Owners of private pools want floor, walls and waterline cleaned without standing there with a hose and pole. We need a corded robotic pool cleaner that runs by itself under water, collects what it finds and is emptied at the poolside by one person, who should not have to turn it over.

The buyer is a large pool-equipment group that sells it under its own name and reopens our price every year. The group supplies the power unit and an 18 m two-core floating cable, 12 mm thick. The water is chlorinated or salted and the machine dries in full sun. Some pools have shallow ledges; a machine that has climbed onto one, half dry, must drive itself off.

We mould plastics and have a toolroom, machining, welding and assembly. Regular suppliers cover castings, sheet metal, pressings, extrusions, rubber, foam, springs, motors and electronics.

| Item | Target or limit |
|---|---|
| Volume | 20,000 a year |
| Depth and sealing | 3 m, IP68 |
| Supply | 29 V DC, 180 W at most |
| Speed on the floor | at least 0.25 m/s |
| Water filtered | at least 16 m³/h, filters clean |
| Debris held | at least 1.2 litres, down to 100 µm |
| Size for storage, without cable | 550 × 500 × 300 mm at most |
| Dry mass | 10 kg at most |
| Lifting load | 200 N |
| Pull on the cable | 100 N |
| Drain covers to cross | 10 mm high |
| Openings toward turning blades, machine closed | 5 mm at most |
| Running time before motor repair | 450 h |
| Works cost, without power unit and cable | €170 |

## Design

**1. What the water and the ledge ask**

- At 3 m the seals see 0.3 bar.
- With foam floats high in the body, I aim at a weight of 4 N under water. This is an estimate to be tested.
- At 16 m³/h (4.4 l/s) through a 70 mm outlet the water leaves at 1.15 m/s and pushes back with 5.1 N.
- On a dry ledge the whole 9 kg, 88 N, rests on the rollers. With friction of 1 at a 47.5 mm radius, each side needs 88 × 0.0475 / 2 = 2.1 N m. This case sizes the drives.

**2. Driven rollers, and a jet that only presses**

A tilted jet could also propel the machine and save two motors. At 45° it would lift with 3.6 N against 4 N of weight, so it could not climb. The jet therefore points straight out of the top and presses the machine onto floor or wall. Climbing then needs friction of 4 / 5.1 = 0.78, which is why the rollers wear soft PVA foam, 95 mm across.

Each roller is split in the middle. The two right halves share one drive and the two left halves another, so the machine steers like a tracked vehicle. Four motors would do the same at a higher price.

**3. From motor to foam**

- A brushed 24 V, 20 W gearmotor with 27:1 gives 111 rpm and 1.0 N m, 2.5 N m at peak.
- A T5 belt from 20 to 40 teeth gives the rear roller 55.6 rpm and 2.0 N m, 5.0 N m at peak. The ledge asks 2.1 N m for a few seconds.
- Speed is 55.6 / 60 × π × 0.095 = 0.276 m/s.
- A moulded TPU track takes the drive on to the front roller. Its 4 mm cogs enter openings right through the wheel's rim, where grit can't pack.
- An eccentric with 4.5 mm throw tightens the belt to 40 N in each run. The slack run goes loose only above 80 N of pull, or 2.5 N m at the roller.
- The 608 bearing stands midway between belt and gearbox bearing, so it carries 2 × 80 = 160 N, and 2 × 157 = 314 N at the motor's peak, far below its static rating of about 1,300 N.
- The rollers turn on acetal bushes, wetted by the pool, on fixed 10 mm axles of 316 stainless. They need no seals.
- Ribs inside the side covers tie the axle bosses to the post sockets and screw bosses, against the belt's pull.

**4. Pump and duct as one unit**

The pump stands upright in the middle and hangs from the deck by four posts. If it stood on the chassis floor, the gap of under 2 mm round the 67 mm propeller would depend on floor, walls and deck. Here it depends on pump cap, inlet grille and deck.

With a pitch of 45 mm at 2,800 rpm the propeller would move 25.4 m³/h without slip, so the target asks for 63% of that. The motor gives 0.25 N m, or 73 W.

I design the deck for 0.1 bar, as with blocked filters: 0.01 N/mm² × 270 × 334 mm = 900 N. Two ribs 35 mm deep carry it from wall to wall. The sag is estimated at 2 mm, to be tested.

Guard rings over the outlet leave slots of 4.5 mm.

A moulded grille at the pump's inlet has slots of 4.5 mm too. Without it the propeller could be reached through the sole's drain slots, which are 6 mm wide behind rubber flaps, and from a bay whose basket is out. Its four ears are clamped between the pump's posts and the deck. It leaves 29 cm² open, where the water passes at 1.5 m/s.

**5. Dirt leaves by the top**

One bag under the belly would be simpler, but the owner would have to turn over a wet 9 kg machine. Two baskets lift out under hinged lids instead. Each holds about 0.77 litres beside its intake chimney. The 60 µm mesh has about 0.055 m² open in all, so water passes at 0.08 m/s. A rubber flap on each chimney keeps dirt in when the pump stops.

**6. Three motors, three dry cases**

One common case would save seals, but one leak would drown everything. Each drive has its own case of glass-filled PP. The pump sits in a drawn 316 can with a plastic cap, so that no second metal corrodes against it. The board has its own box. The shaft seals are made for 1 bar. The O-rings, of 2 mm cord in grooves 1.55 mm deep, are squeezed by 22%.

**7. A handle that folds, slides and locks**

A fixed bow would break the 300 mm storage height. This handle folds down to either end. Its pivots slide in slots with five notches 18 mm apart. One notch forward on one side and one back on the other skews it by 36 mm over 371 mm, or 5.5°, to lead the machine along the waterline.

At 200 N the 36 × 2 mm polycarbonate grip sees 200 × 371 / 4 / 1,720 mm³ = 11 MPa. Each pivot passes 100 N through its track to the chassis. The button springs are of 316 wire, because pool water would pit 304.

**8. What the price decides**

- Front and rear use the same nose, lid, window, basket and flap, so one mould or die serves both ends.
- Both side covers come from one mould; an exchangeable insert adds the cable's collared port on the left.
- Motors are brushed, which saves sensors and simplifies the drive electronics.
- Covers are ASA, which stands sun without paint. Hidden structure is cheaper ABS.

**9. Cable and wiring**

The cable enters at the left flank, away from the ends that meet walls. Its TPU boot is keyed in the chassis wall and held by a snap-on fork. The supply, pump and drive leads plug into the control box. Loops inside let the board be lowered out before it is unplugged.

**Making**

- Injection moulding: shell, chassis, deck, wheels, cases, arms, tracks and bumpers. Walls are mostly 2 to 3 mm, with draft from 0.6° on most ribs and bosses.
- Die cutting: EPDM flaps and PP keepers. No mould is needed for flat parts.
- Foam moulding: sleeves and floats.
- Drawing: pump can. Turning: axles. Turning, milling and grinding: pump shaft, hard-chromed under its seal.
- Machining after moulding: bearing seats and gland threads.
- Sawn extrusion: grip. Coiled wire: button springs. Etched and populated: control board.
- Bought: gearmotors, pump motor set, bearings, seals, belts, plugs, mesh and stainless screws.

**Assembly and service**

1. Control box and drives go into the chassis.
2. Rollers on their axles, eccentrics, belts, idlers and tracks follow, then the side covers. The axle screws lock by a nylon patch, because liquid thread lock cracks ASA.
3. Cable, boot, clip and plugs are fitted while the chassis is open.
4. Deck with pump, noses, baskets, lids and floats go on, then the centre shell with the handle.
5. The side cover screws go in; then the belts are tightened and clamped through the rear basket's opening.
6. Board, box lid and base plate close it from below.

For service, three guard screws and one propeller screw free the propeller from above. The board comes out through the floor.

**Check against the brief**

- Volume: 20,000 a year suits moulds and a drawing tool; cycle times and cavities are still to be worked out.
- 3 m, IP68: to be tested, each case with air first.
- 180 W: met when running, 29 × 3.5 + 2 × 24 × 0.9 = 145 W. With both drives at their 2.2 A limit it would be 207 W, so the control must then slow the pump until it takes 2.3 A from the supply: 29 × 2.3 + 2 × 24 × 2.2 = 172 W. That leaves 8 W for losses on the board; these and the pump's soft start, with 7 A in the motor, are to be measured.
- Speed: 0.276 m/s by calculation; to be tested under load.
- Walls and waterline: not shown. The foam's friction on wet walls has to be measured against 0.78, and the weight worked out with the floats partly out of the water.
- Driving off a ledge: 2.1 N m needed. The motor gives 5.0 N m there at peak, but the belt's slack run goes loose above 2.5 N m; to be tested.
- Flow: to be tested with the inlet grille in place, and with it whether the blades hum, 2 mm above the grille.
- Debris: volume met, 2 × 0.77 = 1.5 litres. 100 µm is missed: the mesh is 60 µm, but a 0.3 mm gap between riser and basket and the deck's open slots for the lid latches let grit round it, so both must be sealed. Leakage past the flaps is to be tested.
- Size: met, about 490 × 443 × 256 mm with the handle folded at its furthest notch and the cable boot included. If the handle lies on a lid instead, it reaches a height of about 286 mm.
- Mass: 9 kg by estimate; to be weighed.
- Lifting load: met in the grip, 11 MPa where polycarbonate yields at about 60. For arms and tracks the stress in the pivot studs and the tracks' stepped tabs is to be worked out. The glued joints at the grip are to be tested.
- Cable pull: 100 N on about 125 mm² of the boot's collar is 0.8 MPa; the collar's hold in the clip and the boot's bond to the cable are to be tested.
- Drain covers: to be tested. The track lugs run 11.6 mm above the floor and the skid rollers 13.5 mm, so the soft foam may sink by no more than 1.6 mm.
- Openings: met, 4.5 mm at the outlet and at the pump's inlet; to be confirmed with a probe. The inlet grille bars the way from the sole's 6 mm drain slots and from a bay whose basket is out. The plug must still be pulled before a basket is lifted, which an owner can forget; a lid switch to stop the pump isn't in the model yet, and the buyer is to be asked about it.
- 450 h: to be tested, brushes above all.
- Pool water and sun: open. Rustproof cords for the belts and UV-stabilised grades for handle, windows and buttons must still be specified.
- Cost: not costed; to be added up against €170 before release. Repeated parts, the shared mould, brushed motors and unpainted ASA serve it.

Weak spots: the handle buttons stand about 2 mm outside the bumpers, and the cable's boot about 12 mm, so they can touch a wall first; thicker bumpers and a tighter elbow must prevent that. A jammed roller can make belt or track jump, so the drives' current limit must come down to about 2.5 N m at the roller. Acetal in chlorinated water needs an ageing test.

design.py (build123d, millimetres) builds the pieces and their assembly, and ends with product, the parts list, where each made piece names the folder of its shop programs. Its other words: bodies: what moves as one, the first standing still; joins: how the copies of a body hold; joints: a tree, each at 0 in the pose drawn; after: joints that move first; holds_by: the pair that keeps a setting, or hand, or load; stops: copies that meet at the end of a range; couples: gears, screws, belts and cables; followers: pushed along until they touch; rolls: how it runs on the floor; springs: their two ends; cables: drawn only; order: each copy with the way it comes from, and how far; show: about six seconds of the product at work; comes_out: pulls right out; along: threaded on before the wire is fixed; in_place: wound, tied or threaded where it sits; limbs: a latch, tab or flap that bends as part of its piece; yearly: how many are made in a year; spec: the ratings, loads, sizes and flows of such a product; turn: leaves its place by turning; drives: what moves each axis. Part 1 of 4:

FILE: design.py
"""Robotic pool cleaner. x runs along the rollers, -y is the front, z is up."""

import math
from functools import cache

from build123d import *


# The rear end repeats the front and the left flank the right
WALL = 2.5
SEAM = 0.4  # gap between covers
DRAFT = 0.6  # degrees
PILOT, CLEAR, BOSS_D = 2.8, 4.0, 7.5  # for 3.5 tapping screws
SMALL_PILOT, SMALL_CLEAR, SMALL_BOSS_D = 2.3, 3.3, 6.4  # for 2.9 tapping screws
M4_TAP, M4_CLEAR = 3.3, 4.5

# Hull: each pair is the size in the middle and at HULL_END; it runs on a parabola between them.
HULL_END = 200
CROWN, CROWN_R = (256, 230), 900
HALF_WIDTH, CREASE, SHOULDER = (181, 158), (210, 183), (32, 42)
BILGE, KEEL, BILGE_W = (112, 160), (78, 118), 45
FLANK_LEAN = 2
FACE_Y, FACE_Z, FACE_R, FACE_EDGE = 201, 175, 1400, 6
SPLIT_Y = 82  # seam between centre shell and nose
BELLY_Y = 128  # the nose's underside ends here
CHIN_X, CHIN_Y, CHIN_SLOT = 122, 168, (14, 4)  # slots in the nose's underside
FLANK_SEAM = (1.4, 0.4)  # width and depth of the line along the crease
SKIRT_X, SKIRT_TOP, SKIRT_END, SKIRT_TOE = 141, 134, (160, 153), (176, 122)  # seam against the side cover

# Louvred recess
MOUTH = dict(crown=216.5, half=143, crease=187, shoulder=30, bilge=165, keel=133, bilge_w=30)
MOUTH_DRAFT = 4
LOUVRE_Y, LOUVRE_BACK = 171.2, 169.4
SLAT_PITCH, SLAT_GAP, SLAT_STEP, SLAT_LOW, SLATS = 9.2, 2, 1.9, 131, 10
LOUVRE_RIB_PITCH, LOUVRE_RIB = 58.5, 2.0

# Lids and windows
BROW_SEAM = [(210, 181), (131, 198), (136, 262)]
PANE, LEDGE = 1.8, 4.2
PANE_FRONT, PANE_CORNER, PANE_REAR = 179, (139, 171), (159, 83.8)
PANE_FIELD, PANE_FIELD_Y = (64, 14, 0.4), 148  # sunk into the window
LEDGE_REAR = 88
HINGE_X, HINGE_Y, HINGE_Z, HINGE_PIN, HINGE_PIN_L = 48.7, 58, 236, 3, 24
HOOK_R, HOOK_W, HOOK_T, HOOK_PITCH, KNUCKLE_R = 28.8, 8.2, 4.3, 7, 3.5
HOOK_ARC = (184, 260)  # degrees about the pin; the straight ends lean, for the mould to shut on
HOOKS, HINGE_W = [s * HINGE_X + k * HOOK_PITCH for s in (-1, 1) for k in (-1, 0, 1)], 2 * HOOK_PITCH + HOOK_T
LID_OPEN = 104
LID_SKIRT, AIR_WAY = (235, 69), (12, 3)
DECK_LUG = (124, 10, 9)  # x, width and reach
DIMPLE = (151, 181)
LATCH_X, LATCH_Y, LATCH_W, LATCH_T, BARB = 124, 140, 20, 2.2, 1.1

# Top of the centre shell
STRIP_X = (60, 120)
OUTLET_D = 70
VENT, VENT_D, VENT_Z, VENT_PEG_Y = (-112, -41), 24, 243, 8.5
PRY, PRY_Y = (1.5, 8), 52  # notches for a screwdriver in service cover and vent plug
STRIP_SCREWS, STRIP_FLOOR = [(90, -70), (90, 70)], 239
STRIP_HOOKS, STRIP_HOOK_W, STRIP_CATCH = [(x, y, s) for x, s in zip(STRIP_X, (-1, 1)) for y in (-35, 35)], 10, 12.5

# Side cover: x, lean of the skin, height of the hump, then (y, z) from the hump's end to the foot.
FENDER = [
    (210, 85, 100, (54, 98), (76, 94), (125, 86), (160, 77), (180, 66), (185, 52), (176, 38)),
    (205, 62, 120, (58, 116), (77, 106), (125, 98.5), (163, 88), (186, 72), (193, 52), (180, 30)),
    (202, 35, 123.5, (58, 120), (77, 109.5), (125, 102), (164, 91.5), (188.5, 74), (196, 52), (182, 27.5)),
    (197, 10, 125.5, (58, 122), (77, 110.5), (125, 103), (165, 93), (190, 75), (198, 52), (183, 26.5)),
    (189, 15, 127.5, (58, 123.5), (79, 111), (126, 103.5), (165, 93.5), (190.5, 75.5), (198.5, 52), (183.5, 26)),
    (181, 15, 133.5, (60, 129), (88, 111), (128, 103.7), (165, 94), (191, 76), (199, 52), (184, 25.5)),
    (SKIRT_X, 0, 136, (64, 133), (94, 113), (130, 106), (165, 96), (193, 78), (201, 52), (185, 24)),
]
WHEEL_ARCH = [(130, 97), (143, 97), (150, 85), (160, 80), (185, 73), (193, 68), (196, 54)]
NOTCH_Y, NOTCH_Z = 46, 37
COVER_SCREW_Y, COVER_SCREW_Z = 28, 95.5
BUMPER_Y, BUMPER_Z, BUMPER_R, BUMPER_X = 162, 51, 29, 208
BUMPER_STUD, BUMPER_STUD_R = 5, 17
SOCKET_FIN_R = 13.2  # four fins on its socket keep the tension roller on the eccentric
TRUSS_T, TRUSS_X, TRUSS_WHEEL_X = 1.6, 187, 190  # inner ribs, and where they end beside track and wheel
TRUSS_TOPS = [(100, 115), (145, 110)]  # (y, z) toward which two of them rise

# Rollers
AXLE_Y, AXLE_Z = 160, 47.5
AXLE_D, AXLE_X, AXLE_THREAD = 10, 197, 12
SLEEVE_D, SLEEVE_END_D, SLEEVE_BORE, SLEEVE_X = 95, 90, (52.6, 56), (16, 135)
TUBE_D, TUBE_X, TUBE_FLANGE_D, FLUTES = 57, (5.2, 152), 66, 24
HUB_D, HUB_X, WHEEL_FLANGE_D, WHEEL_X = 65, 2.2, 70, 187.5
WHEEL_SEAT, HUB_SEAT, SEAT_L, SEAT_PLAY, END_PLAY, KEYS = 52.8, 48.8, 8, 0.4, 0.7, 4
CLIP_W, CLIP_BARB, CLIP_TIP = 7, 0.8, 3
BUSH_D, BUSH_L, BUSH_COLLAR, BUSH_PLAY, BUSH_BARB, BUSH_SLIT = 14, 8, (18, 1.5), 0.3, 0.35, 2.4

# Belt T5-500 and its tensioner. The eccentric stands where the belt just lies on; the rest of its swing takes up the bearings' play and the frame's give
PITCH, WHEEL_TEETH, TOOTH, PITCH_LINE = 5, 40, (2.6, 1.7, 1.2), 0.42  # a tooth's root, tip and height
BELT_TEETH, PULLEY_TEETH, PULLEY_FLAT = 100, 20, 3
WHEEL_R, PULLEY_R = (teeth * PITCH / (2 * math.pi) for teeth in (WHEEL_TEETH, PULLEY_TEETH))
BELT_X, BELT_BACK, PULLEY_X = (153, 163), 1.0, (150, 164)
GUIDE_D, TENSION_D, GUIDE_L, POST_D = 36, 35, 10, 10
TENSION_POST, TENSION_PAD_X = (92, 57.5), 134.4  # (y, z) and x
ECCENTRIC_D, THROW, ECCENTRIC_BOLT_R, ECCENTRIC_SWING, ECCENTRIC_TURN = 22, 4.5, 15.5, 40, -35
ECCENTRIC_WAY = (math.cos(math.radians(ECCENTRIC_TURN)), math.sin(math.radians(ECCENTRIC_TURN)))
TENSION_AT, ECCENTRIC_BOLT = (tuple(at + r * way for at, way in zip(TENSION_POST, ECCENTRIC_WAY)) for r in (THROW, -ECCENTRIC_BOLT_R))

# Track. It has no cords, so its cogs are coarse and deep: to jump, it would have to grow by 17 mm, and the rollers slip long before that
TRACK_X, TRACK_BACK, LUG_H, LUG_L, LANE_R = (164.5, 184.5), 2.2, 2.0, 9, 31.65
TRACK_COGS, WHEEL_COGS, COG, COG_PLAY, TRACK_LINE = 58, 14, (6, 3.4, 4), 1.8, 0.85  # a cog's root, tip and height
TRACK_STRETCH = 1.2  # at each end when it is fitted
TRACK_GUIDE = (65, AXLE_Z - LANE_R + COG[2] + GUIDE_D / 2 + 0.05), 169.5  # (y, z) and x

# Handle
PIVOT_Y, PIVOT_Z, FOLD = 18, 167.5, 16.7
SLOT_W = 13.5
WEEP, WEEP_Z = (4, 7), 146.5  # the dish drains through it
NOTCH_PITCH, NOTCHES = 18, 5
DISH, DISH_R, DISH_X, RAIL_X = (138, 52), 20, 177, 174
ARM_X, ARM_SPLIT, ARM_T, ARM_WALL = 185.5, 7.5, 23.5, 2.8
ARM_R, ARM_END_W, ARM_L, ARM_CAP = 26.5, 58, 254, 186
ARM_NOTCH = (8, 4, 0.9)  # in the round end of the teal half
GRIP_D, GRIP_WALL, GRIP_AT, GRIP_PLUG = 36, 2, 228, 14
BUTTON_D, BUTTON_TOP = 27, 31
BUTTON_SKIRT, BUTTON_TRAVEL = 17, 4
LOCK_D, LOCK_T, LOCK_TOP = 20, 3, 8
STUD_X = DISH_X - BUTTON_TRAVEL - 2.7  # the pivot stays in its slot even when the arm is pulled out against its button
LOCK_FOOT = STUD_X - 0.3 - WALL
SPRING_D, SPRING_WIRE, SPRING_Z = 14, 1.1, (DISH_X + 0.1 + WALL - ARM_X, BUTTON_TOP - 3.6)

# Chassis
TUB_X, TUB_Y, BAY_Y, TUB_R = 135, 107, 167, 8
FLOOR_Z, KNEE_Z, BAY_Z, WAIST_Z, RIM_Z = 27, 68, 113, 178.4, 196
BAY_KNEE_Y = 129
RISER_X, RISER_Y, INLET_Y = 85, 84, (101, 124)
DECK_Z = RIM_Z + WALL
DECK_SCREWS = [(sx * 142, sy * 50) for sx in (-1, 1) for sy in (-1, 1)]
DECK_LIP_X, DECK_LIP_H = TUB_X - WALL - 1.2, 9
DECK_RIB_Y, DECK_RIB_T, DECK_RIB_H, DECK_RIB_R, DECK_RIB_RUN = 80, 2, 35, 1, 30  # each end slopes up to its lip over the run
SHELF_X, SHELF_Y, SHELF_Z = 143, (112, 148), 178
BASE_SCREWS = [(sx * 108, sy * 70) for sx in (-1, 1) for sy in (-1, 1)]
BASE_X, BASE_Z = 126, 16
SKID_Y, SKID_Z, SKID_D, SKID_L, SKID_PIN = 74.5, BASE_Z + 3.5, 12, 16, (5, 30)  # they clear a drain cover 13 high
SPRUE = (40, 74)
DRAIN_X, DRAIN, DRAIN_PEG_X = 100, (20, 64), 82
COVER_BOSS_X = 165.5
FLOAT_X, FLOAT_Y, FLOAT_TOP, FLOAT_RIB_X, FLOAT_HUMP = (69.5, 171), 81.5, 236, 131, (94, 240)
FLOAT_PEGS, FLOAT_PEG_D, APRON_X, APRON_Z = [(100, -22), (100, 22)], 4.4, 139, 118
LOCK_WAY = (159.5, 48)  # x and y of the channel in which the handle's lock pin slides

# The floating cable leaves by the left flank, under the handle's swing and away from both ends, which meet the walls
# Its boot and clip are drawn as if on the right, and turned half round with the side cover.
PORT, CABLE_D = (62, 100), 12  # (y, z)
BOOT_KEY, BOOT_SHOULDER, BOOT_NECK, BOOT_D = (21, 25), (24, 28), 17, 18
BOOT_END_X, CLIP_X, BOOT_SHOULDER_X = 121, (127.4, 131.4), (134.35, 137.5)
ELBOW_X, ELBOW_R, ELBOW_TURN = 188, 38, 55

# Filters
RIM_Y, BASKET_Y, BASKET, BASKET_R, BASKET_Z, BASKET_WALL = 130, 128, (220, 62), 7, 117, 2
BASKET_LEAN = (5, 1.5)  # outer wall, the other three
LID_FOOT = DECK_Z + BASKET_WALL + 0.1
BASKET_RIM, CHIMNEY_Z, CHIMNEY_Y = (234, 73), 140, 135
MESH_T, MESH_TOP, MESH_LAP, MESH_RIB = 0.4, 196, 2.2, 3.5
MESHES = {"outer": (202, 76.8, 4), "inner": (202, 53, 4), "end": (41, 76.8, 1)}  # length, height and panes; 0.054 m2 are open in all
END_MESH_Y = 126.5
BASKET_TAB, BASKET_TAB_Y, FINGER_HOLE = (30, 24), 131, (22, 14)
BASKET_KEY = (115, 104, 158)  # x of its edge, y, and z of its foot
FLAP_T, FLAP_PEG, FLAP_PEG_Y, FLAP_PEG_PITCH = 1, 3.5, 130.5, 36
KEEPER_W, KEEPER_T, KEEPER_HOLE = 9, 1.5, FLAP_PEG + 0.1

# Drive units, as x from the middle
DRIVE_Z, GEAR_RATIO = 97.5, 27
DRIVE_FACE, DRIVE_NOSE, DRIVE_END = 119, 149, 28.5
DRIVE_BEARING = 133  # as far from the gearbox's bearing as from the belt
OUTPUT_D, OUTPUT_SHOULDER = 10, DRIVE_BEARING - 0.3  # the gearmotor's shaft steps down here, and keeps the bearing in its seat
DRIVE_BOLT_R, DRIVE_FLANGE_D, DRIVE_NOSE_D, DRIVE_MOUTH = 38, 85, 28.4, 58
MOTOR_D, MOTOR_BOLT_R, MOTOR_END = 42, 24.5, 44
DRIVE_GLAND_X, DRIVE_GLAND_R = 38.5, 30.5
SHAFT_D, BEARING_D, BEARING_W, SEAL_D, SEAL_W = 8, 22, 7, 19, 7  # bearing 608, lip seal 8 x 19 x 7
BEARING_SEAT, CAP_SEAT = BEARING_D - 0.02, BEARING_D + 0.01  # N7 in mouldings, H7 in the pump's cap
CORD, GROOVE_W, GROOVE_H = 2, 2.7, 1.55  # face seals with O-rings of 2 mm cord
DRIVE_RING, BOX_RING, PUMP_RING = 62, 110, 82
GLAND_D, GLAND_THREAD, GLAND_H = 12, 8, 22  # M12 x 1.5

# Control box
BOX_D, BOX_Z, BOX_WALL, BOX_FLANGE = 104, FLOOR_Z + WALL, 3.5, 4
BOX_TOP, BOARD_Z = BOX_Z + 39, BOX_Z + 7.5
BOX_BOLT_R, BOX_MOUNT_R, BOX_LID_D, BOX_FLANGE_D = 63, 73.5, 136, 156
BOARD_D, BOARD_T, BOARD_BOLT_R, BOARD_BOLT_ANGLES = 98, 1.6, 42, (45, 135, 225, 325)  # uneven, so that it fits one way
DRIVE_SOCKETS, BOX_SOCKETS = [(12, -23), (-12, 23)], [(0, -41), (0, 41)]  # right and left; supply and pump
SOCKET_H, PLUG_H, DRIVE_SOCKET_H, DRIVE_PLUG_H = 13, 42, 11, 31
VH_PITCH, XH_PITCH, VH_H, XH_H = 3.96, 2.5, 10.9, 7  # JST headers; no two of the four take the same plug
SUPPLY_PADS, PUMP_PADS = ([(-16.5, y - k * VH_PITCH) for k in range(ways)] for y, ways in ((40, 2), (-32, 3)))
DRIVE_PADS = [[(-34 * s, s * (11 - k * XH_PITCH)) for k in range(ways)] for s, ways in ((1, 3), (-1, 2))]

# Pump, as z from the floor
CAN_D, CAN_T, CAN_Z, CAN_R = 70, 1, 125, 4
CAP_Z, CAP_T, CAP_D, CAP_BOLT_R, CAP_BOSS_TOP = 186, 4, 93, 49.5, 205
LOW_BEARING_Z, MAGNET_Z, ARMATURE_D = 128.5, (139, 171), 48
CAN_PLAY, PILOT_Z, STATOR_KEY = 0.08, (MAGNET_Z[1] + 1, CAP_Z - 3), (5, 4)  # the cap's turned pilot; its key's width and reach
BRUSH_BOLT_R, BRUSH_BOLT_ANGLES = 24, (0, 160)  # uneven, so that the card fits one way
LEAD_Y, LEAD_END, LEAD_Z, LEAD_D, LEAD_BORE = 25, 45, 194.5, 6, 8
DOME_Z, DOME_R, DUCT_TOP = 213, 65, 240
GUARD_BOLT_R, GUARD_BOLT_FIRST, GUARD_BOSS_H, VANES = 31.6, 55, 7.5, 6
GUARD_RINGS = (17.2, 23.5, 29.8)  # they leave slots of 4.5, which a child's finger doesn't pass
GRILLE_T, GRILLE_H, GRILLE_RINGS = 2, 4, [7.25 + 6 * k for k in range(5)]  # 1.5 thick, they leave the same slots at the pump's inlet
PROP_D, PROP_Z, PROP_HUB, PROP_PITCH, BLADES, BLADE_SWEEP = 67, (214, 231), 13, 45, 3, 100
PUMP_SHAFT_D, SHAFT_END_D, SHAFT_FLAT, PUMP_THREAD = SHAFT_D + 0.005, 6, 2.25, 9  # k5
SEAL_TRACK_D, SEAL_TRACK_Z = SHAFT_D - 0.06, CAP_Z + BEARING_W + 1  # with its chrome it is h11 for the seal, and the upper bearing slips over it
COMMUTATOR_D, WAVE_WASHER = 23, (21.7, 15.8, 1)
SHIELD_FLAT = CAN_D / 2 - 0.6


# ---------------------------------------------------------------- Shapes that many pieces use

TOP, SIDE, FRONT = Plane.XY, Plane.YZ, Plane.XZ  # levels on them are z, x and -y
BOTH = (-1, 1)


def tan(degrees):
    return math.tan(math.radians(degrees))


def polar(radius, degrees):
    return radius * math.cos(math.radians(degrees)), radius * math.sin(math.radians(degrees))


def ring(radius, count, first=0):
    return [polar(radius, first + 360 * k / count) for k in range(count)]


def rod(d, a, b, at=(0, 0), on=TOP, draft=0.0):
    """A round post or hole of diameter d at level a, which narrows by the draft toward level b."""
    foot = Plane(on.from_local_coords((*at, a)), on.x_dir, on.z_dir * (1 if b > a else -1))
    if not draft:
        return Solid.make_cylinder(d / 2, abs(b - a), foot)
    return Solid.make_cone(d / 2, d / 2 - abs(b - a) * tan(draft), abs(b - a), foot)


def pilot(mouth, floor, at=(0, 0), on=TOP, d=PILOT):
    """A cored hole in which a tapping screw cuts its thread."""
    return rod(d + 0.1, mouth, floor, at, on, DRAFT)


def outline(points, radius=0.0):
    """A flat face through the points, its corners rounded."""
    face = Face(Wire.make_polygon(points))
    return face.fillet_2d(radius, face.vertices()) if radius else face


def oblong(w, h, r):
    """A rectangle about the origin with round corners; a slot where r is half its height."""
    with BuildSketch() as shape:
        if r >= h / 2:
            SlotOverall(w, h)
        elif r:
            RectangleRounded(w, h, r)
        else:
            Rectangle(w, h)
    return shape.face()


def arc_slot(radius, middle, half, width):
    """A slot on an arc about the origin, so many degrees each side of its middle."""
    with BuildSketch() as slot:
        SlotArc(Edge.make_three_point_arc(*(polar(radius, middle + k * half) for k in (-1, 0, 1))), width)
    return slot.face()


def prism(face, a, b, on=TOP, draft=0.0):
    """The face, or the polygon through these points, drawn from level a to level b, narrowing by the draft."""
    face = face if isinstance(face, Face) else outline(face)
    face = face if face.normal_at().Z > 0 else -face
    way = Vector(0, 0, abs(b - a))
    solid = Solid.extrude_taper(face, way, draft) if draft else Solid.extrude(face, way)
    return on.location * Pos(0, 0, a) * (solid if b > a else solid.mirror(TOP))


def bar(w, h, a, b, at=(0, 0), on=TOP, draft=0.0, r=0.0):
    """A block or pocket, w by h at level a, which narrows by the draft toward level b."""
    if draft and r:
        less = abs(b - a) * tan(draft)
        ends = [Pos(*at, a) * oblong(w, h, r), Pos(*at, b) * oblong(w - 2 * less, h - 2 * less, r - less)]
        return Solid.make_loft([on.location * end.outer_wire() for end in ends], ruled=True)
    return prism(Pos(*at) * oblong(w, h, r), a, b, on, draft)


def span(x, y, z):
    """The box between these limits."""
    return Solid.make_box(*(abs(b - a) for a, b in (x, y, z)), Plane((min(x), min(y), min(z))))


def turned(points, radius=0.0, angle=360):
    """The (r, z) profile revolved about z."""
    return Solid.revolve(FRONT * outline(points, radius), angle, Axis.Z)


def flatted(d, flat, a, b):
    """A shaft or bore with one flat, so far from its axis."""
    return rod(d, a, b).cut(span((flat, d), (-d, d), (a - 1, b + 1)))


def two_flats(d, flat, a, b):
    """The same with two flats."""
    return rod(d, a, b) & span((-flat, flat), (-d, d), (a - 1, b + 1))


def tapped(d, drill, depth):
    """A blind tapped hole below z = 0, with the tap's lead and the drill's point under it."""
    floor = depth + 2 * (d - drill)
    return turned([(0, 0), (d / 2, 0), (d / 2, -depth), (drill / 2, -depth), (drill / 2, -floor), (0, -floor - drill / 2 / tan(59))])


def pair(shape, plane=SIDE):
    return [shape, shape.mirror(plane)]


def around(shape, count, first=0):
    return [Rot(0, 0, first + 360 * k / count) * shape for k in range(count)]


# ---------------------------------------------------------------- The skin


def along(sizes, y):
    return sizes[0] + (sizes[1] - sizes[0]) * (y / HULL_END) ** 2


def top_z(x, y):
    return along(CROWN, y) - x * x / (2 * CROWN_R)


def frame(y, inset, crown, half, crease, shoulder, bilge, keel, bilge_w):
    """A section across the hull: crowned top, shoulders, leaning flanks, round bilges and a flat keel."""
    crown, half, keel, lean = crown - inset, half - inset, keel + inset, tan(FLANK_LEAN)
    x = half - shoulder + 0.6 * inset
    z, slope = crown - x * x / (2 * CROWN_R), x / CROWN_R
    knee = (z - crease - slope * (half - x)) / (1 - slope * lean)
    flank = lambda height: (half + lean * (crease - height), height)
    heel = (half - bilge_w + 0.6 * inset, keel)
    side = [[(x, z), flank(crease + knee), flank(crease)], [flank(crease), flank(bilge)], [flank(bilge), flank(keel), heel]]
    other = [[(-u, v) for u, v in reversed(curve)] for curve in reversed(side)]
    curves = [[(-x, z), (0, 2 * crown - z), (x, z)], *side, [heel, other[0][0]], *other]
    return Wire([Edge.make_bezier(*((u, y, v) for u, v in curve)) for curve in curves])


@cache
def hull(inset=0.0):
    """The whole body above the rollers, so far inside its skin."""
    end = HULL_END + 12 + inset
    sizes = lambda y: [along(s, y) for s in (CROWN, HALF_WIDTH, CREASE, SHOULDER, BILGE, KEEL)]
    return Solid.make_loft([frame(y, inset, *sizes(y), BILGE_W) for y in (-end, 0, end)])


@cache
def snout(inset=0.0):
    """The hull with its domed front face."""
    with BuildPart() as body:
        add(hull(inset))
        with Locations((0, FACE_R - FACE_Y, FACE_Z)):
            Sphere(FACE_R - inset, mode=Mode.INTERSECT)
        fillet(body.faces().filter_by(GeomType.SPHERE).edges(), FACE_EDGE - inset)
    return body.solid()


@cache
def mouth(inset=0.0, back=LOUVRE_Y):
    """The recess in which the louvres lie."""
    levels = (FACE_Y + 3 - inset, back)
    return Solid.make_loft([frame(-y, inset + (FACE_Y - 6 - y) * tan(MOUTH_DRAFT), **MOUTH) for y in levels], ruled=True)


def pane_plan(grow=0.0, rear=PANE_REAR[1]):
    """The outline of the front window from above."""
    (x0, y0), (x1, y1) = PANE_CORNER, PANE_REAR
    x1 += (x1 - x0) * (y1 - rear) / (y0 - y1)
    with BuildSketch() as plan:
        with BuildLine():
            ThreePointArc((-x0 - grow, -y0 - grow), (0, -PANE_FRONT - grow), (x0 + grow, -y0 - grow))
            Polyline((x0 + grow, -y0 - grow), (x1 + grow, -rear), (-x1 - grow, -rear), (-x0 - grow, -y0 - grow))
        make_face()
        fillet(plan.vertices().group_by(Axis.Y)[0], max(4 + grow, 1))
    return plan.face()


def brow_zone(grow=0.0):
    """What belongs to the lid, seen from the side."""
    seam = [(-y + grow, z - grow) for y, z in BROW_SEAM]
    return prism(outline([*seam, (seam[0][0], seam[2][1])]), -200, 200, SIDE)


def skirt_zone(grow=0.0):
    """The patch of the right flank that belongs to the side cover."""
    (y0, z0), (y1, z1) = SKIRT_END, SKIRT_TOE
    top, toe, heel = (y0 + grow, z0 + grow), (y1 + grow, z1), (y1 - 26 + grow, 90)
    left = lambda point: (-point[0], point[1])
    with BuildSketch() as patch:
        with BuildLine():
            ThreePointArc(left(top), (0, SKIRT_TOP + grow), top)
            Polyline(top, toe, heel, (heel[0], 60), (-heel[0], 60), left(heel), left(toe), left(top))
        make_face()
        fillet(patch.vertices().filter_by_position(Axis.Y, 100, 200), 7 + grow)
    return prism(patch.face(), SKIRT_X - grow, 200, SIDE)


def fender_frame(row, inset):
    x, lean, hump, *points = row
    across, inward = polar(inset, lean)
    line = [Vector(-points[0][0], points[0][1]), Vector(0, hump), *map(Vector, points), Vector(0, points[-1][1])]
    normals = [((b - a).normalized() + (c - b).normalized()).normalized().cross(Vector(0, 0, 1)) for a, b, c in zip(line, line[1:], line[2:])]
    moved = [point + normal * across for point, normal in zip(line[1:], normals)]
    rear, front = ([Vector(x - inward, s * p.X, p.Y) for p in moved] for s in (1, -1))
    arch = lambda side: Edge.make_spline(side[2:], parameters=[0, 4.8, 8.8, 11.6, 13.9, 16.6])
    hump_line = Edge.make_bezier(front[1], rear[0] * 2 - (front[1] + rear[1]) / 2, rear[1])
    return Wire([hump_line, Edge.make_line(*rear[1:3]), arch(rear), Edge.make_line(rear[-1], front[-1]), arch(front),
                 Edge.make_line(front[2], front[1])])


@cache
def fender(inset=0.0):
    """The body of the right side cover: facet, rounded edge, swept top and inner shelf."""
    rows = [*FENDER[:-1], (FENDER[-1][0] - inset, *FENDER[-1][1:])]
    frames = [fender_frame(row, inset) for row in rows]
    bands = [Solid.make_loft(frames[a:b + 1], ruled=b - a == 1) for a, b in ((0, 1), (1, 3), (3, 5), (5, 6))]
    sides = [face for band in bands for face in band.faces() if face.bounding_box().size.X > 0.1]
    return Solid(Shell([Face(frames[0]), *sides, Face(frames[-1])])).fix()


def arm_plan(inset=0.0):
    """A handle arm from the side: round at the pivot, wider toward the grip."""
    r, half, end = ARM_R - inset, ARM_END_W / 2 - inset, ARM_L - inset
    lean = math.degrees(math.asin((ARM_END_W / 2 - ARM_R) / ARM_L))
    x, y = polar(r, 90 + lean)
    with BuildSketch() as plan:
        with BuildLine():
            ThreePointArc((x, y), (-r, 0), (x, -y))
            Polyline((x, -y), (end, -half), (end, half), (x, y))
        make_face()
        fillet(plan.vertices().group_by(Axis.X)[-1], 18 - inset)
    return plan.face()


def arm_slab(inset, a, b, draft=3):
    """The arm's outline from level a to level b; it is widest where its halves meet."""
    return Solid.make_loft([Pos(0, 0, z) * arm_plan(inset + abs(z - ARM_SPLIT) * tan(draft)).outer_wire() for z in (a, b)], ruled=True)


@cache
def arm_body(inset=0.0):
    """The teal half of an arm, which sweeps in toward the grip."""
    top = ARM_T - inset
    with BuildPart() as body:
        add(arm_slab(inset, ARM_SPLIT, top + 1))
        with BuildSketch(FRONT):
            with BuildLine():
                flat = Polyline((ARM_L + 2, top - 6), (ARM_L + 2, 0), (-40, 0), (-40, top), (ARM_CAP + 10, top))
                TangentArc(flat @ 1, flat @ 0, tangent=(1, 0))
            make_face()
        extrude(amount=40, both=True, mode=Mode.INTERSECT)
        fillet([e for e in body.edges() if e.bounding_box().min.Z > ARM_SPLIT + 3 and abs(e.center().Y) + abs(e.center().X - ARM_CAP - 10) > 1],
               6 - inset)
    return body.solid()


# ---------------------------------------------------------------- Shell


def shelves():
    """Ledges inside a nose that lie on the chassis' lugs."""
    section = [(FACE_Y + 5, SHELF_Z - 0.1), (SHELF_Y[0] - 8, SHELF_Z + 0.9), (SHELF_Y[0] - 8, SHELF_Z + 2.7), (FACE_Y + 5, SHELF_Z + 3.7)]
    plan = [(TUB_X + 1, -FACE_Y - 5), (TUB_X + 2, -SHELF_Y[0] + 8), (190, -SHELF_Y[0] + 8), (190, -FACE_Y - 5)]
    return pair(prism([(-y, z) for y, z in section], TUB_X, 190, SIDE) & prism(plan, SHELF_Z - 5, SHELF_Z + 5))


def shelf_z(y, top=False):
    rise = (FACE_Y + 5 - y) / (FACE_Y + 13 - SHELF_Y[0])
    return SHELF_Z + (3.7 - rise if top else rise - 0.1)


def deck_lugs():
    """Tongues behind the louvres that hold the deck's corners down against the lid's latches."""
    x, width, reach = DECK_LUG
    return pair(bar(width, 2.8, LOUVRE_BACK + 0.5, LOUVRE_BACK - reach, (x, DECK_Z + 1.5), FRONT, 1))


def louvres():
    """Leaning slats, and the five ribs across them."""
    # The gaps between the slats end at a wall
    levels = [SLAT_LOW + k * SLAT_PITCH for k in range(SLATS + 1)]
    teeth = [(-LOUVRE_Y - y, z + rise) for z in levels for y, rise in ((SLAT_STEP - 0.5, -SLAT_GAP - 0.2), (0, -SLAT_GAP), (0, 0), (SLAT_STEP, 0.1))]
    slats = prism([(-LOUVRE_Y + 1, teeth[0][1]), *teeth, (-LOUVRE_Y + 1, teeth[-1][1])], -150, 150, SIDE)
    ribs = [bar(LOUVRE_RIB, 100, LOUVRE_Y - 1, LOUVRE_Y + SLAT_STEP + 0.3, (k * LOUVRE_RIB_PITCH, FACE_Z), FRONT, 3) for k in range(-2, 3)]
    return slats.fuse(*ribs)


def chin_slots():
    """They let the water out of the nose. Each runs through the sloping keel along the mould's pull."""
    (w, h), z = CHIN_SLOT, along(KEEL, CHIN_Y)
    section = [(-CHIN_Y + u, z + v - (u + 4) * tan(3)) for u, v in ((-9, -h / 2), (21, -h / 2), (21, h / 2), (-9, h / 2))]
    return pair(prism(section, CHIN_X - w / 2, CHIN_X + w / 2, SIDE))


def flank_seams():
    """A V-groove along the crease, from the lid's corner to the centre shell."""
    def section(y):
        x, z, (w, depth) = along(HALF_WIDTH, y), along(CREASE, y) - 1, FLANK_SEAM
        return Wire.make_polygon([(x - depth, -y, z), (x + depth, -y, z - w), (x + depth, -y, z + w)])
    ends = (SPLIT_Y - 2, BROW_SEAM[1][0] + 2)
    return pair(Solid.make_loft([section(y) for y in (ends[0], sum(ends) / 2, ends[1])]))


def make_nose():
    with BuildPart() as nose:
        add(snout())
        add(span((-200, 200), (-SPLIT_Y - SEAM / 2, 250), (0, 300)), mode=Mode.SUBTRACT)
        add(snout(WALL).cut(mouth(-WALL, LOUVRE_BACK), *shelves()), mode=Mode.SUBTRACT)
        add(mouth(0, LOUVRE_Y - 0.5).cut(louvres()), mode=Mode.SUBTRACT)
        opening = brow_zone(SEAM).fuse(prism(pane_plan(SEAM, SPLIT_Y - 2), CREASE[0] - 5, 270))
        add(opening.cut(snout(WALL + SEAM)), mode=Mode.SUBTRACT)
        add(pair(skirt_zone(SEAM)), mode=Mode.SUBTRACT)
        add(span((-SKIRT_X - 1, SKIRT_X + 1), (-BELLY_Y, 0), (60, BAY_Z)), mode=Mode.SUBTRACT)
        add(chin_slots() + flank_seams(), mode=Mode.SUBTRACT)
        add(deck_lugs())
        add([rod(CLEAR + 0.5, SHELF_Z - 1, SHELF_Z + 5, (s * SHELF_X, -y)) for s in BOTH for y in SHELF_Y], mode=Mode.SUBTRACT)
    return nose.part


def about_hinge(radius, degrees):
    return Vector(-HINGE_Y, HINGE_Z) + polar(radius, degrees)


def gooseneck(x):
    """A hinge arm that dives under the centre shell's edge. Three share each pin, to bear a hand that leans on the open lid."""
    at, (crest, heel) = about_hinge, HOOK_ARC
    root, high, outer = -RIM_Y + LID_SKIRT[1] / 2 - 1.5, top_z(x, LEDGE_REAR + 4) - LEDGE + 1, HOOK_R + HOOK_W
    with BuildSketch() as neck:
        with BuildLine():
            Polyline(at(HOOK_R, crest), (0.3 - LEDGE_REAR, high), (root, high), (root, at(outer, 215).Y + 6), at(outer, 215))
            ThreePointArc(at(outer, 215), at(outer, 245), at(outer, 264))
            Polyline(at(outer, 264), at(outer - 2.4, 275), at(KNUCKLE_R, 0))
            ThreePointArc(at(KNUCKLE_R, 0), at(KNUCKLE_R, 90), at(KNUCKLE_R, 180))
            Line(at(KNUCKLE_R, 180), at(HOOK_R, heel))
            ThreePointArc(at(HOOK_R, heel), at(HOOK_R, 220), at(HOOK_R, crest))
        make_face()
    taper = [(x + s * (HOOK_T / 2 + (z - HINGE_Z) * tan(DRAFT)), z) for s, z in ((-1, 195), (1, 195), (1, 275), (-1, 275))]
    return prism(neck.face(), x - HOOK_T, x + HOOK_T, SIDE) & prism(taper, 40, 100, FRONT)


def latch():
    """A tongue whose ramped barb clicks under the deck."""
    x, t, catch = LATCH_X, LATCH_T, RIM_Z - 0.1
    section = [(x - t - 0.9, 240), (x - t + 0.2, catch - 5.5), (x - 0.6, catch - 5.5), (x + BARB, catch - 1.4), (x + BARB, catch - 0.55),
               (x, catch + 0.15), (x - 0.5, 240)]
    return prism(section, LATCH_Y - LATCH_W, LATCH_Y + LATCH_W, FRONT) & bar(20, LATCH_W, 240, catch - 6, (x, -LATCH_Y), draft=1)


def latch_window():
    """The opening over a barb, through which the mould forms it."""
    return bar(5.2, LATCH_W, 240, RIM_Z - 1.3, (LATCH_X + 1.1, -LATCH_Y), draft=1)


def air_way(depth):
    """A groove under the window, through which the air over the basket gets out when the robot sinks."""
    return bar(AIR_WAY[0], 24, 230, 270, (0, -LEDGE_REAR - 4)).cut(hull(depth))


def make_lid():
    """The white brow with the frame that carries the window and holds the basket down."""
    (w, d), low = LID_SKIRT, LID_FOOT
    skirt = bar(w, d, 260, low, (0, -RIM_Y), draft=DRAFT, r=12)
    ledge = prism(pane_plan(2, SPLIT_Y), 205, 270).cut(hull(LEDGE))
    with BuildPart() as lid:
        add(snout())
        add(brow_zone().fuse(prism(pane_plan(-0.6, LEDGE_REAR), RIM_Z - 7, 270) & span((-200, 200), (-160, 0), (0, 300))), mode=Mode.INTERSECT)
        add(snout(WALL).cut(ledge, skirt, *pair(latch())), mode=Mode.SUBTRACT)
        add(prism(pane_plan(0.2, SPLIT_Y), 205, 270).cut(hull(PANE)), mode=Mode.SUBTRACT)
        add(bar(w - 6, d - 6, 260, low - 1, (0, -RIM_Y), draft=DRAFT, r=9), mode=Mode.SUBTRACT)
        add([mouth(), air_way(AIR_WAY[1])], mode=Mode.SUBTRACT)
        add([gooseneck(x) for x in HOOKS])
        add(rod(HINGE_PIN + 0.3, -HINGE_X - HINGE_W, HINGE_X + HINGE_W, (-HINGE_Y, HINGE_Z), SIDE), mode=Mode.SUBTRACT)
        add(pair(latch_window().cut(latch())), mode=Mode.SUBTRACT)
        add([rod(4, 205, 240, (s * DIMPLE[0], -DIMPLE[1])) for s in BOTH], mode=Mode.SUBTRACT)
    return lid.part


def make_window():
    with BuildPart() as pane:
        add(prism(pane_plan(), 205, 270))
        add(hull(), mode=Mode.INTERSECT)
        add(hull(PANE), mode=Mode.SUBTRACT)
        add(bar(*PANE_FIELD[:2], 225, 270, (0, -PANE_FIELD_Y), r=PANE_FIELD[1]).cut(hull(PANE_FIELD[2])), mode=Mode.SUBTRACT)
    return pane.part


def strip_zone(grow=0.0, end=SPLIT_Y + 5):
    return span((STRIP_X[0] - grow, STRIP_X[1] + grow), (-end, end), (225, 270))


def strip_slots():
    return [bar(3.6, STRIP_HOOK_W + 1.4, top_z(x, y) + 1, top_z(x, y) - STRIP_CATCH - 1, (x - s * (1.8 - SEAM), y), draft=DRAFT)
            for x, y, s in STRIP_HOOKS]


def pry_dip():
    """It lets a screwdriver's tip under the service cover's notch."""
    return bar(4 * PRY[0], PRY[1], 225, 270, (STRIP_X[1] - 2 * PRY[0], PRY_Y)).cut(hull(PANE + 1))


def make_centre_shell():
    """The saddle between the lids, with the outlet and the windows for the handle tracks."""
    cups = [rod(VENT_D + 5, 256, VENT_Z - WALL, VENT, draft=2), *(rod(14, 256, STRIP_FLOOR - WALL, at, draft=2) for at in STRIP_SCREWS)]
    keepers = [bar(1.8, 120, 256, FLOAT_TOP, (s * FLOAT_RIB_X, 0), draft=DRAFT) for s in BOTH]
    keepers += [bar(3, STRIP_HOOK_W + 1, 256, top_z(x, y) - STRIP_CATCH, (x + s, y), draft=DRAFT) for x, y, s in STRIP_HOOKS]
    with BuildPart() as shell:
        add(hull())
        add(span((-200, 200), (SEAM / 2 - SPLIT_Y, SPLIT_Y - SEAM / 2), (SKIRT_TOP - 5, 270)), mode=Mode.INTERSECT)
        add(hull(WALL).cut(strip_zone(2).cut(hull(LEDGE)), *cups, *keepers), mode=Mode.SUBTRACT)
        add(strip_zone(SEAM).cut(hull(PANE)), mode=Mode.SUBTRACT)
        add(strip_slots(), mode=Mode.SUBTRACT)
        add(pry_dip(), mode=Mode.SUBTRACT)
        add(pair(skirt_zone(SEAM)), mode=Mode.SUBTRACT)
        add([bar(*DISH, s * 170, s * 190, (0, PIVOT_Z), SIDE, r=DISH_R) for s in BOTH], mode=Mode.SUBTRACT)
        add(rod(OUTLET_D + 6, 245, 260), mode=Mode.SUBTRACT)
        add([rod(VENT_D + 0.6, 256, VENT_Z, VENT, draft=2), *(rod(9.2, 256, STRIP_FLOOR, at, draft=2) for at in STRIP_SCREWS)], mode=Mode.SUBTRACT)
        add([rod(CLEAR + 0.5, 230, 250, at) for at in (VENT, *STRIP_SCREWS)], mode=Mode.SUBTRACT)
        add([rod(4, 235, 250, (VENT[0], VENT[1] + s * VENT_PEG_Y)) for s in BOTH], mode=Mode.SUBTRACT)
    return shell.part


def strip_hook(x, y, s):
    """A tongue under the service cover's edge; its barb stands out past that edge. The inner ones hook, the outer ones are ramped and can be prised out."""
    top, catch = top_z(x, y) - 1, top_z(x, y) - STRIP_CATCH
    tip, root = (0.55, 0) if s > 0 else (0.4, 0.2)
    section = [(-1.7, top), (-1.3, catch - 3.7), (-0.3, catch - 3.7), (0.9, catch - 1), (0.9, catch - tip), (0.12, catch - root), (0, top)]
    return prism([(x + s * u, z) for u, z in section], -y - 8, -y + 8, FRONT) & bar(10, STRIP_HOOK_W, top, catch - 4, (x, y), draft=DRAFT)


def make_service_cover():
    """The strip across the top. It snaps into four slots and hides two screws."""
    with BuildPart() as cover:
        add(strip_zone(0, SPLIT_Y - SEAM / 2))
        add(hull(), mode=Mode.INTERSECT)
        add(hull(PANE), mode=Mode.SUBTRACT)
        add([strip_hook(*hook) for hook in STRIP_HOOKS])
        add(bar(2 * PRY[0], PRY[1], 225, 270, (STRIP_X[1], PRY_Y)), mode=Mode.SUBTRACT)
    return cover.part


def make_vent_plug():
    """A grey cap with air holes over the shell's left screw."""
    with BuildPart() as plug:
        add(turned([(0, 4.4), (0, 3.2), (4.2, 3.2), (4.4, 0), (VENT_D / 2, 0), (VENT_D / 2 - 0.3, 3.2), (VENT_D / 2 - 2, 4.4)]))
        add([Pos(0, s * VENT_PEG_Y) * turned([(0, 0), (1.9, 0), (1.9, -2.6), (2.4, -2.7), (1.4, -5), (0, -5)]) for s in BOTH])
        add([rod(1.6, 0, 5, at) for at in ring(2.4, 3)], mode=Mode.SUBTRACT)
        add([bar(2 * PRY[0], PRY[1], 5, 0, (-VENT_D / 2, 0), draft=1), bar(5 * PRY[0], PRY[1] - 1, 0, 1.2, (-VENT_D / 2, 0))], mode=Mode.SUBTRACT)
    return plug.part


# ---------------------------------------------------------------- Side covers


def bumper_corner(grow=0.0):
    """The lower front corner of the right side cover, which the bumper's tail takes over."""
    return span((190, 220), (-210, -BUMPER_Y - 2 + grow), (10, BUMPER_Z + 2 + grow))


def bumper_studs():
    return [(-BUMPER_Y + y, BUMPER_Z + z) for y, z in ring(BUMPER_STUD_R, 3, 90)]


def wheel_arch():
    arch = outline([*WHEEL_ARCH, (WHEEL_ARCH[-1][0], 0), (WHEEL_ARCH[0][0], 0)])
    return prism(arch.fillet_2d(6, [v for v in arch.vertices() if v.Y > 50 and 135 < v.X < 195]), -230, 230, FRONT)


def sill_notch():
    """The step in the lower edge, behind which the track shows."""
    def edge(x, less):
        half = [(NOTCH_Y - 3 - less, NOTCH_Z - less), (NOTCH_Y + 12 - less, 15)]
        return (SIDE.location * Pos(0, 0, x) * outline([*half, *((-y, z) for y, z in reversed(half))], 5)).outer_wire()
    return Solid.make_loft([edge(WHEEL_ARCH[-1][0], 1.2), edge(215, 0)], ruled=True)


def cover_truss():
    # Ribs that tie the axles' bosses to the sockets and the screws' bosses, so that the belt's pull doesn't twist the cover
    def rib(a, b, x):
        way = math.degrees(math.atan2(b[1] - a[1], b[0] - a[0]))
        return SIDE.location * Pos(a) * Rot(0, 0, way) * fin(0, math.dist(a, b), TRUSS_T, FENDER[0][0], x) & fender(1)
    axle, guide, (y, z) = (AXLE_Y, AXLE_Z), TRACK_GUIDE[0], (COVER_SCREW_Y, COVER_SCREW_Z)
    fin_end = (TENSION_POST[0] + SOCKET_FIN_R - 1.2, TENSION_POST[1])
    by_wheel = [(axle, fin_end), *zip((axle, TENSION_POST), TRUSS_TOPS)]
    by_track = [(TENSION_POST, (y, z)), (TENSION_POST, guide), (guide, (-y, z)), ((y, z), (y, SKIRT_TOP))]
    rear = [rib(*ends, TRUSS_WHEEL_X) for ends in by_wheel] + [rib(*ends, TRUSS_X) for ends in by_track]
    return [rib((-y, z), (y, z), TRUSS_X), *(shape for one in rear for shape in pair(one, FRONT))]


@cache
def make_right_side_cover():
    """It carries both axles and the far ends of the roller posts."""
    ends = [(s * BUMPER_Y, BUMPER_Z) for s in BOTH]
    axles = [(s * AXLE_Y, AXLE_Z) for s in BOTH]
    wells = [(s * COVER_SCREW_Y, COVER_SCREW_Z) for s in BOTH]
    sockets = [((s * y, z), x + GUIDE_L + 0.5) for s in BOTH for (y, z), x in (TRACK_GUIDE, (TENSION_POST, BELT_X[0]))]
    keepers = around(fin(0, SOCKET_FIN_R, 2.2, FENDER[0][0], BELT_X[1] + 0.5, 1), 4)
    face = FENDER[0][0]
    ribs = [bar(1.6, 100, face + 2, 198, (y, 76), SIDE, DRAFT) for y in (-115, -47.5, 47.5, 115)]
    room = fender(WALL).cut(*(rod(2 * BUMPER_R + 5, BUMPER_X - WALL, 215, at, SIDE) for at in ends))
    room = room.fuse(*(rod(2 * BUMPER_R - 1.5, 190, BUMPER_X - WALL, at, SIDE, 3) for at in ends))
    with BuildPart() as cover:
        add(fender())
        add([rod(2 * BUMPER_R + 3.6, 191, BUMPER_X, at, SIDE, 3) for at in ends])
        add(hull() & skirt_zone())
        add(room.cut(*ribs), mode=Mode.SUBTRACT)
        add(hull(WALL), mode=Mode.SUBTRACT)
        add([wheel_arch(), sill_notch()], mode=Mode.SUBTRACT)
        # Bosses for the screws and the axles, sockets for the posts
        add([rod(13.2, face - 1.7, COVER_BOSS_X + WALL, at, SIDE, DRAFT) for at in wells])
        add([rod(AXLE_D + 7.4, BUMPER_X - 1, WHEEL_X + BUSH_COLLAR[1] + END_PLAY, at, SIDE, DRAFT) for at in axles])
        add([rod(POST_D + 5.2, face, x, at, SIDE, DRAFT) & fender(1) for at, x in sockets])
        add([SIDE.location * Pos(s * TENSION_POST[0], TENSION_POST[1]) * keeper & fender(1) for s in BOTH for keeper in keepers])
        add(cover_truss())
        # Seats for the bumpers, then the holes
        add([rod(2 * BUMPER_R + 0.8, BUMPER_X, 215, at, SIDE) for at in ends], mode=Mode.SUBTRACT)
        add(pair(bumper_corner(0.3).cut(rod(48, 180, 220, ends[0], SIDE)), FRONT), mode=Mode.SUBTRACT)
        add([rod(8.6, face + 1, COVER_BOSS_X + 2 * WALL, at, SIDE, DRAFT) for at in wells]
            + [rod(CLEAR, COVER_BOSS_X, face, at, SIDE) for at in wells], mode=Mode.SUBTRACT)
        add([rod(AXLE_D + 0.2, 180, AXLE_X, at, SIDE) for at in axles] + [rod(M4_CLEAR, 190, 205, at, SIDE) for at in axles], mode=Mode.SUBTRACT)
        add([rod(13, face, AXLE_X + 3, at, SIDE, DRAFT) for at in axles], mode=Mode.SUBTRACT)
        add([rod(POST_D + 0.8, x, face, at, SIDE, DRAFT) & fender(WALL) for at, x in sockets], mode=Mode.SUBTRACT)
        add([rod(BUMPER_STUD + 0.2, 200, 212, (s * y, z), SIDE) for s in BOTH for y, z in bumper_studs()], mode=Mode.SUBTRACT)
    return cover.part


def upright_slot(size, a, b, more=0.0, rise=0.0, draft=0.0):
    """An oblong about the cable's port, from level a to level b; it narrows by the draft."""
    def end(level, less):
        w, h = size[0] + more - less, size[1] + more - less
        return (SIDE.location * Pos(PORT[0], PORT[1] + rise, level) * Rot(0, 0, 90) * oblong(h, w, w)).outer_wire()
    return Solid.make_loft([end(a, 0), end(b, 2 * abs(b - a) * tan(draft))], ruled=True)


def cover_port(more=0.0, a=FENDER[0][0] + 1, b=ELBOW_X + 2, draft=DRAFT):
    """The boot's shoulder passes through it, and its elbow rises in it."""
    return upright_slot((BOOT_SHOULDER[0] + 2.1, BOOT_SHOULDER[1] + 4.6), a, b, more, 1.5, draft)


def make_left_side_cover():
    # The right one with a collared port for the cable
    with BuildPart() as cover:
        add(make_right_side_cover())
        add(cover_port(2 * WALL + 0.8, ELBOW_X - 12, FENDER[0][0] - 2, 1).cut(fender(1)))
        add(cover_port(2 * WALL) & fender(1))
        add(cover_port(), mode=Mode.SUBTRACT)
    return cover.part


def on_bumper(shape):
    return SIDE.location * Pos(-BUMPER_Y, BUMPER_Z, BUMPER_X) * shape


@cache
def make_right_bumper():
    """The front right one as fitted: a domed disc with a swept ridge and a tail round the corner."""
    r = BUMPER_R
    with BuildSketch(FRONT) as dome:
        with BuildLine():
            Polyline((0, 4.4), (0, 0), (r, 0), (r - 0.3, 2.2))
            TangentArc((0, 4.4), (r - 0.3, 2.2), tangent=(1, 0))
        make_face()
    with BuildSketch(FRONT) as bowl:
        with BuildLine():
            Polyline((20, 1), (24.4, 1), (24.8, -3), (29.5, -6), (31.5, -12), (35, -12))
            Bezier((35, -12), (34.5, 3), (20, 4))
            Line((20, 4), (20, 1))
        make_face()
    tail = Pos(-1.5, 1.5) * Solid.revolve(bowl.face().moved(FRONT.location), 110, Axis.Z).rotate(Axis.Z, 170)
    ribs = [((3, 25), 1.5, 2.0), ((-7, 11), 5, 5.2), ((-19, -3), 8, 5.8), ((-24, -9), 5, 2.6)]
    ridge = Solid.make_loft([Wire.make_ellipse(w, h, Plane((*at, 1), (-0.77, 0.64, 0), (-0.64, -0.77, 0))) for at, w, h in ribs])
    stud = turned([(0, 0), (BUMPER_STUD / 2, 0), (BUMPER_STUD / 2, -WALL - 0.1), (BUMPER_STUD / 2 + 0.6, -WALL - 0.2), (1.8, -6), (0, -6)])
    with BuildPart() as bumper:
        add(on_bumper(Solid.revolve(dome.face().moved(FRONT.location), 360, Axis.Z)))
        add(on_bumper(ridge & span((-40, 40), (-40, 40), (0.5, 10))))
        add((on_bumper(tail) & bumper_corner()).cut(on_bumper(rod(48.8, 0, -15))))
        add([on_bumper(Pos(at) * stud) for at in ring(BUMPER_STUD_R, 3, 90)])
    return bumper.part


def make_left_bumper():
    with BuildPart() as bumper:
        add(make_right_bumper())
        mirror(about=SIDE, mode=Mode.REPLACE)
    return bumper.part


# ---------------------------------------------------------------- Rollers, belts and tracks; z points out to the side


def toothed(teeth, a, b):
    """A T5 pulley's teeth from level a to level b, with draft; they have their true size under the belt's middle. A groove lies on the x axis."""
    def rim(level):
        less = (abs(level - a) - abs(sum(BELT_X) / 2 - a)) * tan(0.55)
        tip, depth = teeth * PITCH / (2 * math.pi) - PITCH_LINE - less, TOOTH[2] + 0.3
        groove = [(tip, -1.55 - 0.7 * less), (tip - depth, -0.95 - 0.7 * less), (tip - depth, 0.95 + 0.7 * less), (tip, 1.55 + 0.7 * less)]
        return Wire.make_polygon([(*polar(r, 360 * k / teeth + math.degrees(math.asin(w / r))), level) for k in range(teeth) for r, w in groove])
    return Solid.make_loft([rim(a), rim(b)], ruled=True)


def fin(r0, r1, t, a, b, lean=0.0):
    """A radial rib, t thick at level a, that thins toward level b while its outer edge moves in by the lean."""
    less, shift = abs(b - a) * tan(DRAFT), abs(b - a) * tan(lean)
    ends = [(r0, r1, t / 2, a), (r0, r1 - shift, t / 2 - less, b)]
    return Solid.make_loft([Wire.make_polygon([(u, -w, z), (v, -w, z), (v, w, z), (u, w, z)]) for u, v, w, z in ends], ruled=True)


def clip_windows(side):
    """Where the barbs of wheel and hub catch in the tube."""
    levels = (TUBE_X[0] + SEAT_L + CLIP_TIP / 2 + 0.2, TUBE_X[1] - SEAT_L - CLIP_TIP / 2 - 0.2)
    return [bar(CLIP_W + 1.2, CLIP_TIP + 1.1, side * TUBE_FLANGE_D / 2, side * (HUB_SEAT / 2 - 2), (0, z), FRONT, 1) for z in levels]

def make_roller_tube():
    """Flutes grip the foam; four keys inside drive the hub and are driven by the wheel."""
    inner, outer = TUBE_X
    keys = Solid.make_loft([Wire.make_polygon([(r, -w, z), (27, -w, z), (27, w, z), (r, w, z)])
                            for r, w, z in ((WHEEL_SEAT / 2 - 1.6, 0.7, outer), (HUB_SEAT / 2 - 1.6, 2.2, inner))], ruled=True)
    flute = Solid.make_loft([Wire.make_polygon([(r - 2, -w - 1.8, z), (r + 1.1, -w, z), (r + 1.1, w, z), (r - 2, w + 1.8, z)])
                             for r, w, z in ((TUBE_D / 2 + 0.1, 1.2, outer - 2), (TUBE_D / 2 - 2, 0.4, inner))], ruled=True)
    with BuildPart() as tube:
        add(turned([(HUB_SEAT / 2 + 0.2, inner), (TUBE_D / 2 - 2, inner), (TUBE_D / 2, outer - 3), (TUBE_FLANGE_D / 2 - 0.6, outer - 3),
                    (TUBE_FLANGE_D / 2, outer - 2.4), (TUBE_FLANGE_D / 2, outer),
                    (WHEEL_SEAT / 2 + 0.5, outer), (WHEEL_SEAT / 2, outer - 0.5), (HUB_SEAT / 2, inner + 0.5)]))
        add(around(flute, FLUTES) + around(keys, KEYS, 45))
        add(clip_windows(1) + clip_windows(-1), mode=Mode.SUBTRACT)
    return tube.part


def on_clips(profile, a, b, width, draft):
    """The profile, revolved over the width of each of a spigot's two clips."""
    return around(Rot(0, 0, -20) * turned(profile, angle=40) & bar(4 * TUBE_D, width, a, b, draft=draft), 2, 90)


def spigot(d, a, way):
    """A sleeve that goes into the roller tube, with slots for the keys and two barbed clips."""
    r, b = (d - SEAT_PLAY) / 2, a + SEAT_L * way
    root, tip = a - 0.5 * way, b + CLIP_TIP * way
    sleeve = turned([(r - 2.4, a), (r + 0.05, a), (r - 0.05, b - 0.6 * way), (r - 0.6, b), (r - 2.2, b)])
    slots = around(bar(8, 2.0 if way < 0 else 4.9, b, a, (r, 0), draft=DRAFT), KEYS, 45) + around(bar(10, CLIP_W + 4, b, a, (r, 0), draft=1), 2, 90)
    clip = [(r - 2.1, root), (r - 0.15, root), (r, b), (r + CLIP_BARB, b), (r + CLIP_BARB, b + 0.6 * way), (r - 0.4, tip), (r - 1.5, tip)]
    return [*sleeve.cut(*slots).solids(), *on_clips(clip, root, tip, CLIP_W, DRAFT)]


def clip_ways(d, a, way, web):
    """The openings in the web, through which the mould forms the barbs."""
    r, b, back = (d - SEAT_PLAY) / 2, a + SEAT_L * way, a - web * way
    lean, taper = (SEAT_L + web) * tan(3), 0.15 * (SEAT_L + web) / (SEAT_L + 0.5)
    return on_clips([(r, b), (r + CLIP_BARB + 0.05, b), (r + CLIP_BARB + 0.05 + lean, back), (r - taper, back)], back, b, CLIP_W + 2 * lean, 3)


WHEEL_SPIGOT, HUB_SPIGOT = (WHEEL_SEAT, TUBE_X[1], -1), (HUB_SEAT, TUBE_X[0], 1)


def cog_windows():
    """The track's cogs reach through the rim, where grit can't pack. They are open through the flange, for the mould."""
    def section(z, top, more):
        root, tip = (w / 2 + COG_PLAY / 2 + more for w in COG[:2])
        flank = lambda r: root + (tip - root) * (LANE_R - r) / COG[2]
        return Wire.make_polygon([(r, s * flank(r), z) for r, s in ((LANE_R - 5, -1), (top, -1), (top, 1), (LANE_R - 5, 1))])
    return around(Solid.make_loft([section(TRACK_X[0] - 0.3, LANE_R, 0), section(WHEEL_X, LANE_R + 1.25, 0.3)], ruled=True), WHEEL_COGS)


def make_wheel():
    """Fine teeth for the belt on its inner lane, windows for the track on its outer lane."""
    inner, step, flange, lean = TUBE_X[1], BELT_X[1] + 0.5, TRACK_X[1] + 0.5, 0.11
    bar_angle = 1.5 * 360 / WHEEL_COGS
    with BuildPart() as wheel:
        add(toothed(WHEEL_TEETH, step, inner))
        add(turned([(0, step), (LANE_R - lean, step), (LANE_R + lean, flange), (WHEEL_FLANGE_D / 2 - 1.5, flange), (WHEEL_FLANGE_D / 2, flange + 0.6),
                    (WHEEL_FLANGE_D / 2, WHEEL_X - 0.5), (WHEEL_FLANGE_D / 2 - 0.5, WHEEL_X), (0, WHEEL_X)]))
        add([rod(56, WHEEL_X, inner + WALL, draft=DRAFT), *cog_windows()], mode=Mode.SUBTRACT)
        add(rod(BUSH_D + 5.8, inner + 1, WHEEL_X, draft=DRAFT))
        add([rib for s in BOTH for rib in around(fin(7.5, 28.6, 2.1, inner + 1, flange - 4), 2, s * bar_angle)])
        add(spigot(*WHEEL_SPIGOT))
        add(clip_ways(*WHEEL_SPIGOT, WALL), mode=Mode.SUBTRACT)
        add([rod(BUSH_D + 1.7, inner, WHEEL_X - BUSH_L, draft=DRAFT), rod(BUSH_D, inner, WHEEL_X),
             rod(BUSH_D + 1, WHEEL_X, WHEEL_X - 0.9, draft=30)], mode=Mode.SUBTRACT)
    return wheel.part


def make_hub():
    with BuildPart() as hub:
        with BuildSketch(FRONT):
            with Locations((0, HUB_X)):
                Rectangle(HUB_D / 2, TUBE_X[0] - HUB_X, align=Align.MIN)
            fillet(vertices().group_by(Axis.X)[-1], 1.2)
        revolve(axis=Axis.Z)
        add(spigot(*HUB_SPIGOT))
        add(clip_ways(*HUB_SPIGOT, TUBE_X[0] - HUB_X), mode=Mode.SUBTRACT)
        add(rod(BUSH_D + 5, HUB_X + 1, HUB_X + BUSH_L, draft=1))
        add(around(fin(7, HUB_SEAT / 2 - 1.5, 1.8, HUB_X + 1, HUB_X + BUSH_L), 6))
        add([rod(BUSH_D, 0, 20), rod(BUSH_D + 1, HUB_X, HUB_X + 0.9, draft=30)], mode=Mode.SUBTRACT)
    return hub.part


def bush_bore():
    bore, t = (AXLE_D + BUSH_PLAY) / 2, BUSH_COLLAR[1]
    return turned([(0, t), (bore + 0.6, t), (bore + 0.1, t - 0.5), (bore - 0.02, -BUSH_L - 2), (0, -BUSH_L - 2)])


def make_bush():
    """A slit, water-lubricated bush that clips into its seat; its collar takes the end thrust."""
    r, catch, (collar, t) = BUSH_D / 2 - 0.02, -BUSH_L - 0.15, BUSH_COLLAR
    with BuildPart() as bush:
        with BuildSketch(FRONT):
            Polygon((0, t), (0, -BUSH_L - 2), (r - 0.4, -BUSH_L - 2), (r + BUSH_BARB, catch - 0.3), (r + BUSH_BARB, catch), (r, catch), (r, 0),
                    (collar / 2, 0), (collar / 2, t), align=None)
        revolve(axis=Axis.Z)
        add([bush_bore(), bar(BUSH_SLIT + 0.4, 3 * BUSH_L, collar / 2 + 1, 0, on=SIDE, draft=2)], mode=Mode.SUBTRACT)
    return bush.part


def make_sleeve():
    """PVA foam, stretched over the tube and its flutes."""
    inner, outer = SLEEVE_X
    with BuildPart() as sleeve:
        with BuildSketch(FRONT):
            with BuildLine():
                Polyline((SLEEVE_END_D / 2, inner), (SLEEVE_BORE[0] / 2, inner), (SLEEVE_BORE[1] / 2, outer), (SLEEVE_END_D / 2, outer))
                ThreePointArc((SLEEVE_END_D / 2, inner), (SLEEVE_D / 2, (inner + outer) / 2), (SLEEVE_END_D / 2, outer))
            make_face()
            fillet(vertices().group_by(Axis.X)[-1], 3)
        revolve(axis=Axis.Z)
    return sleeve.part
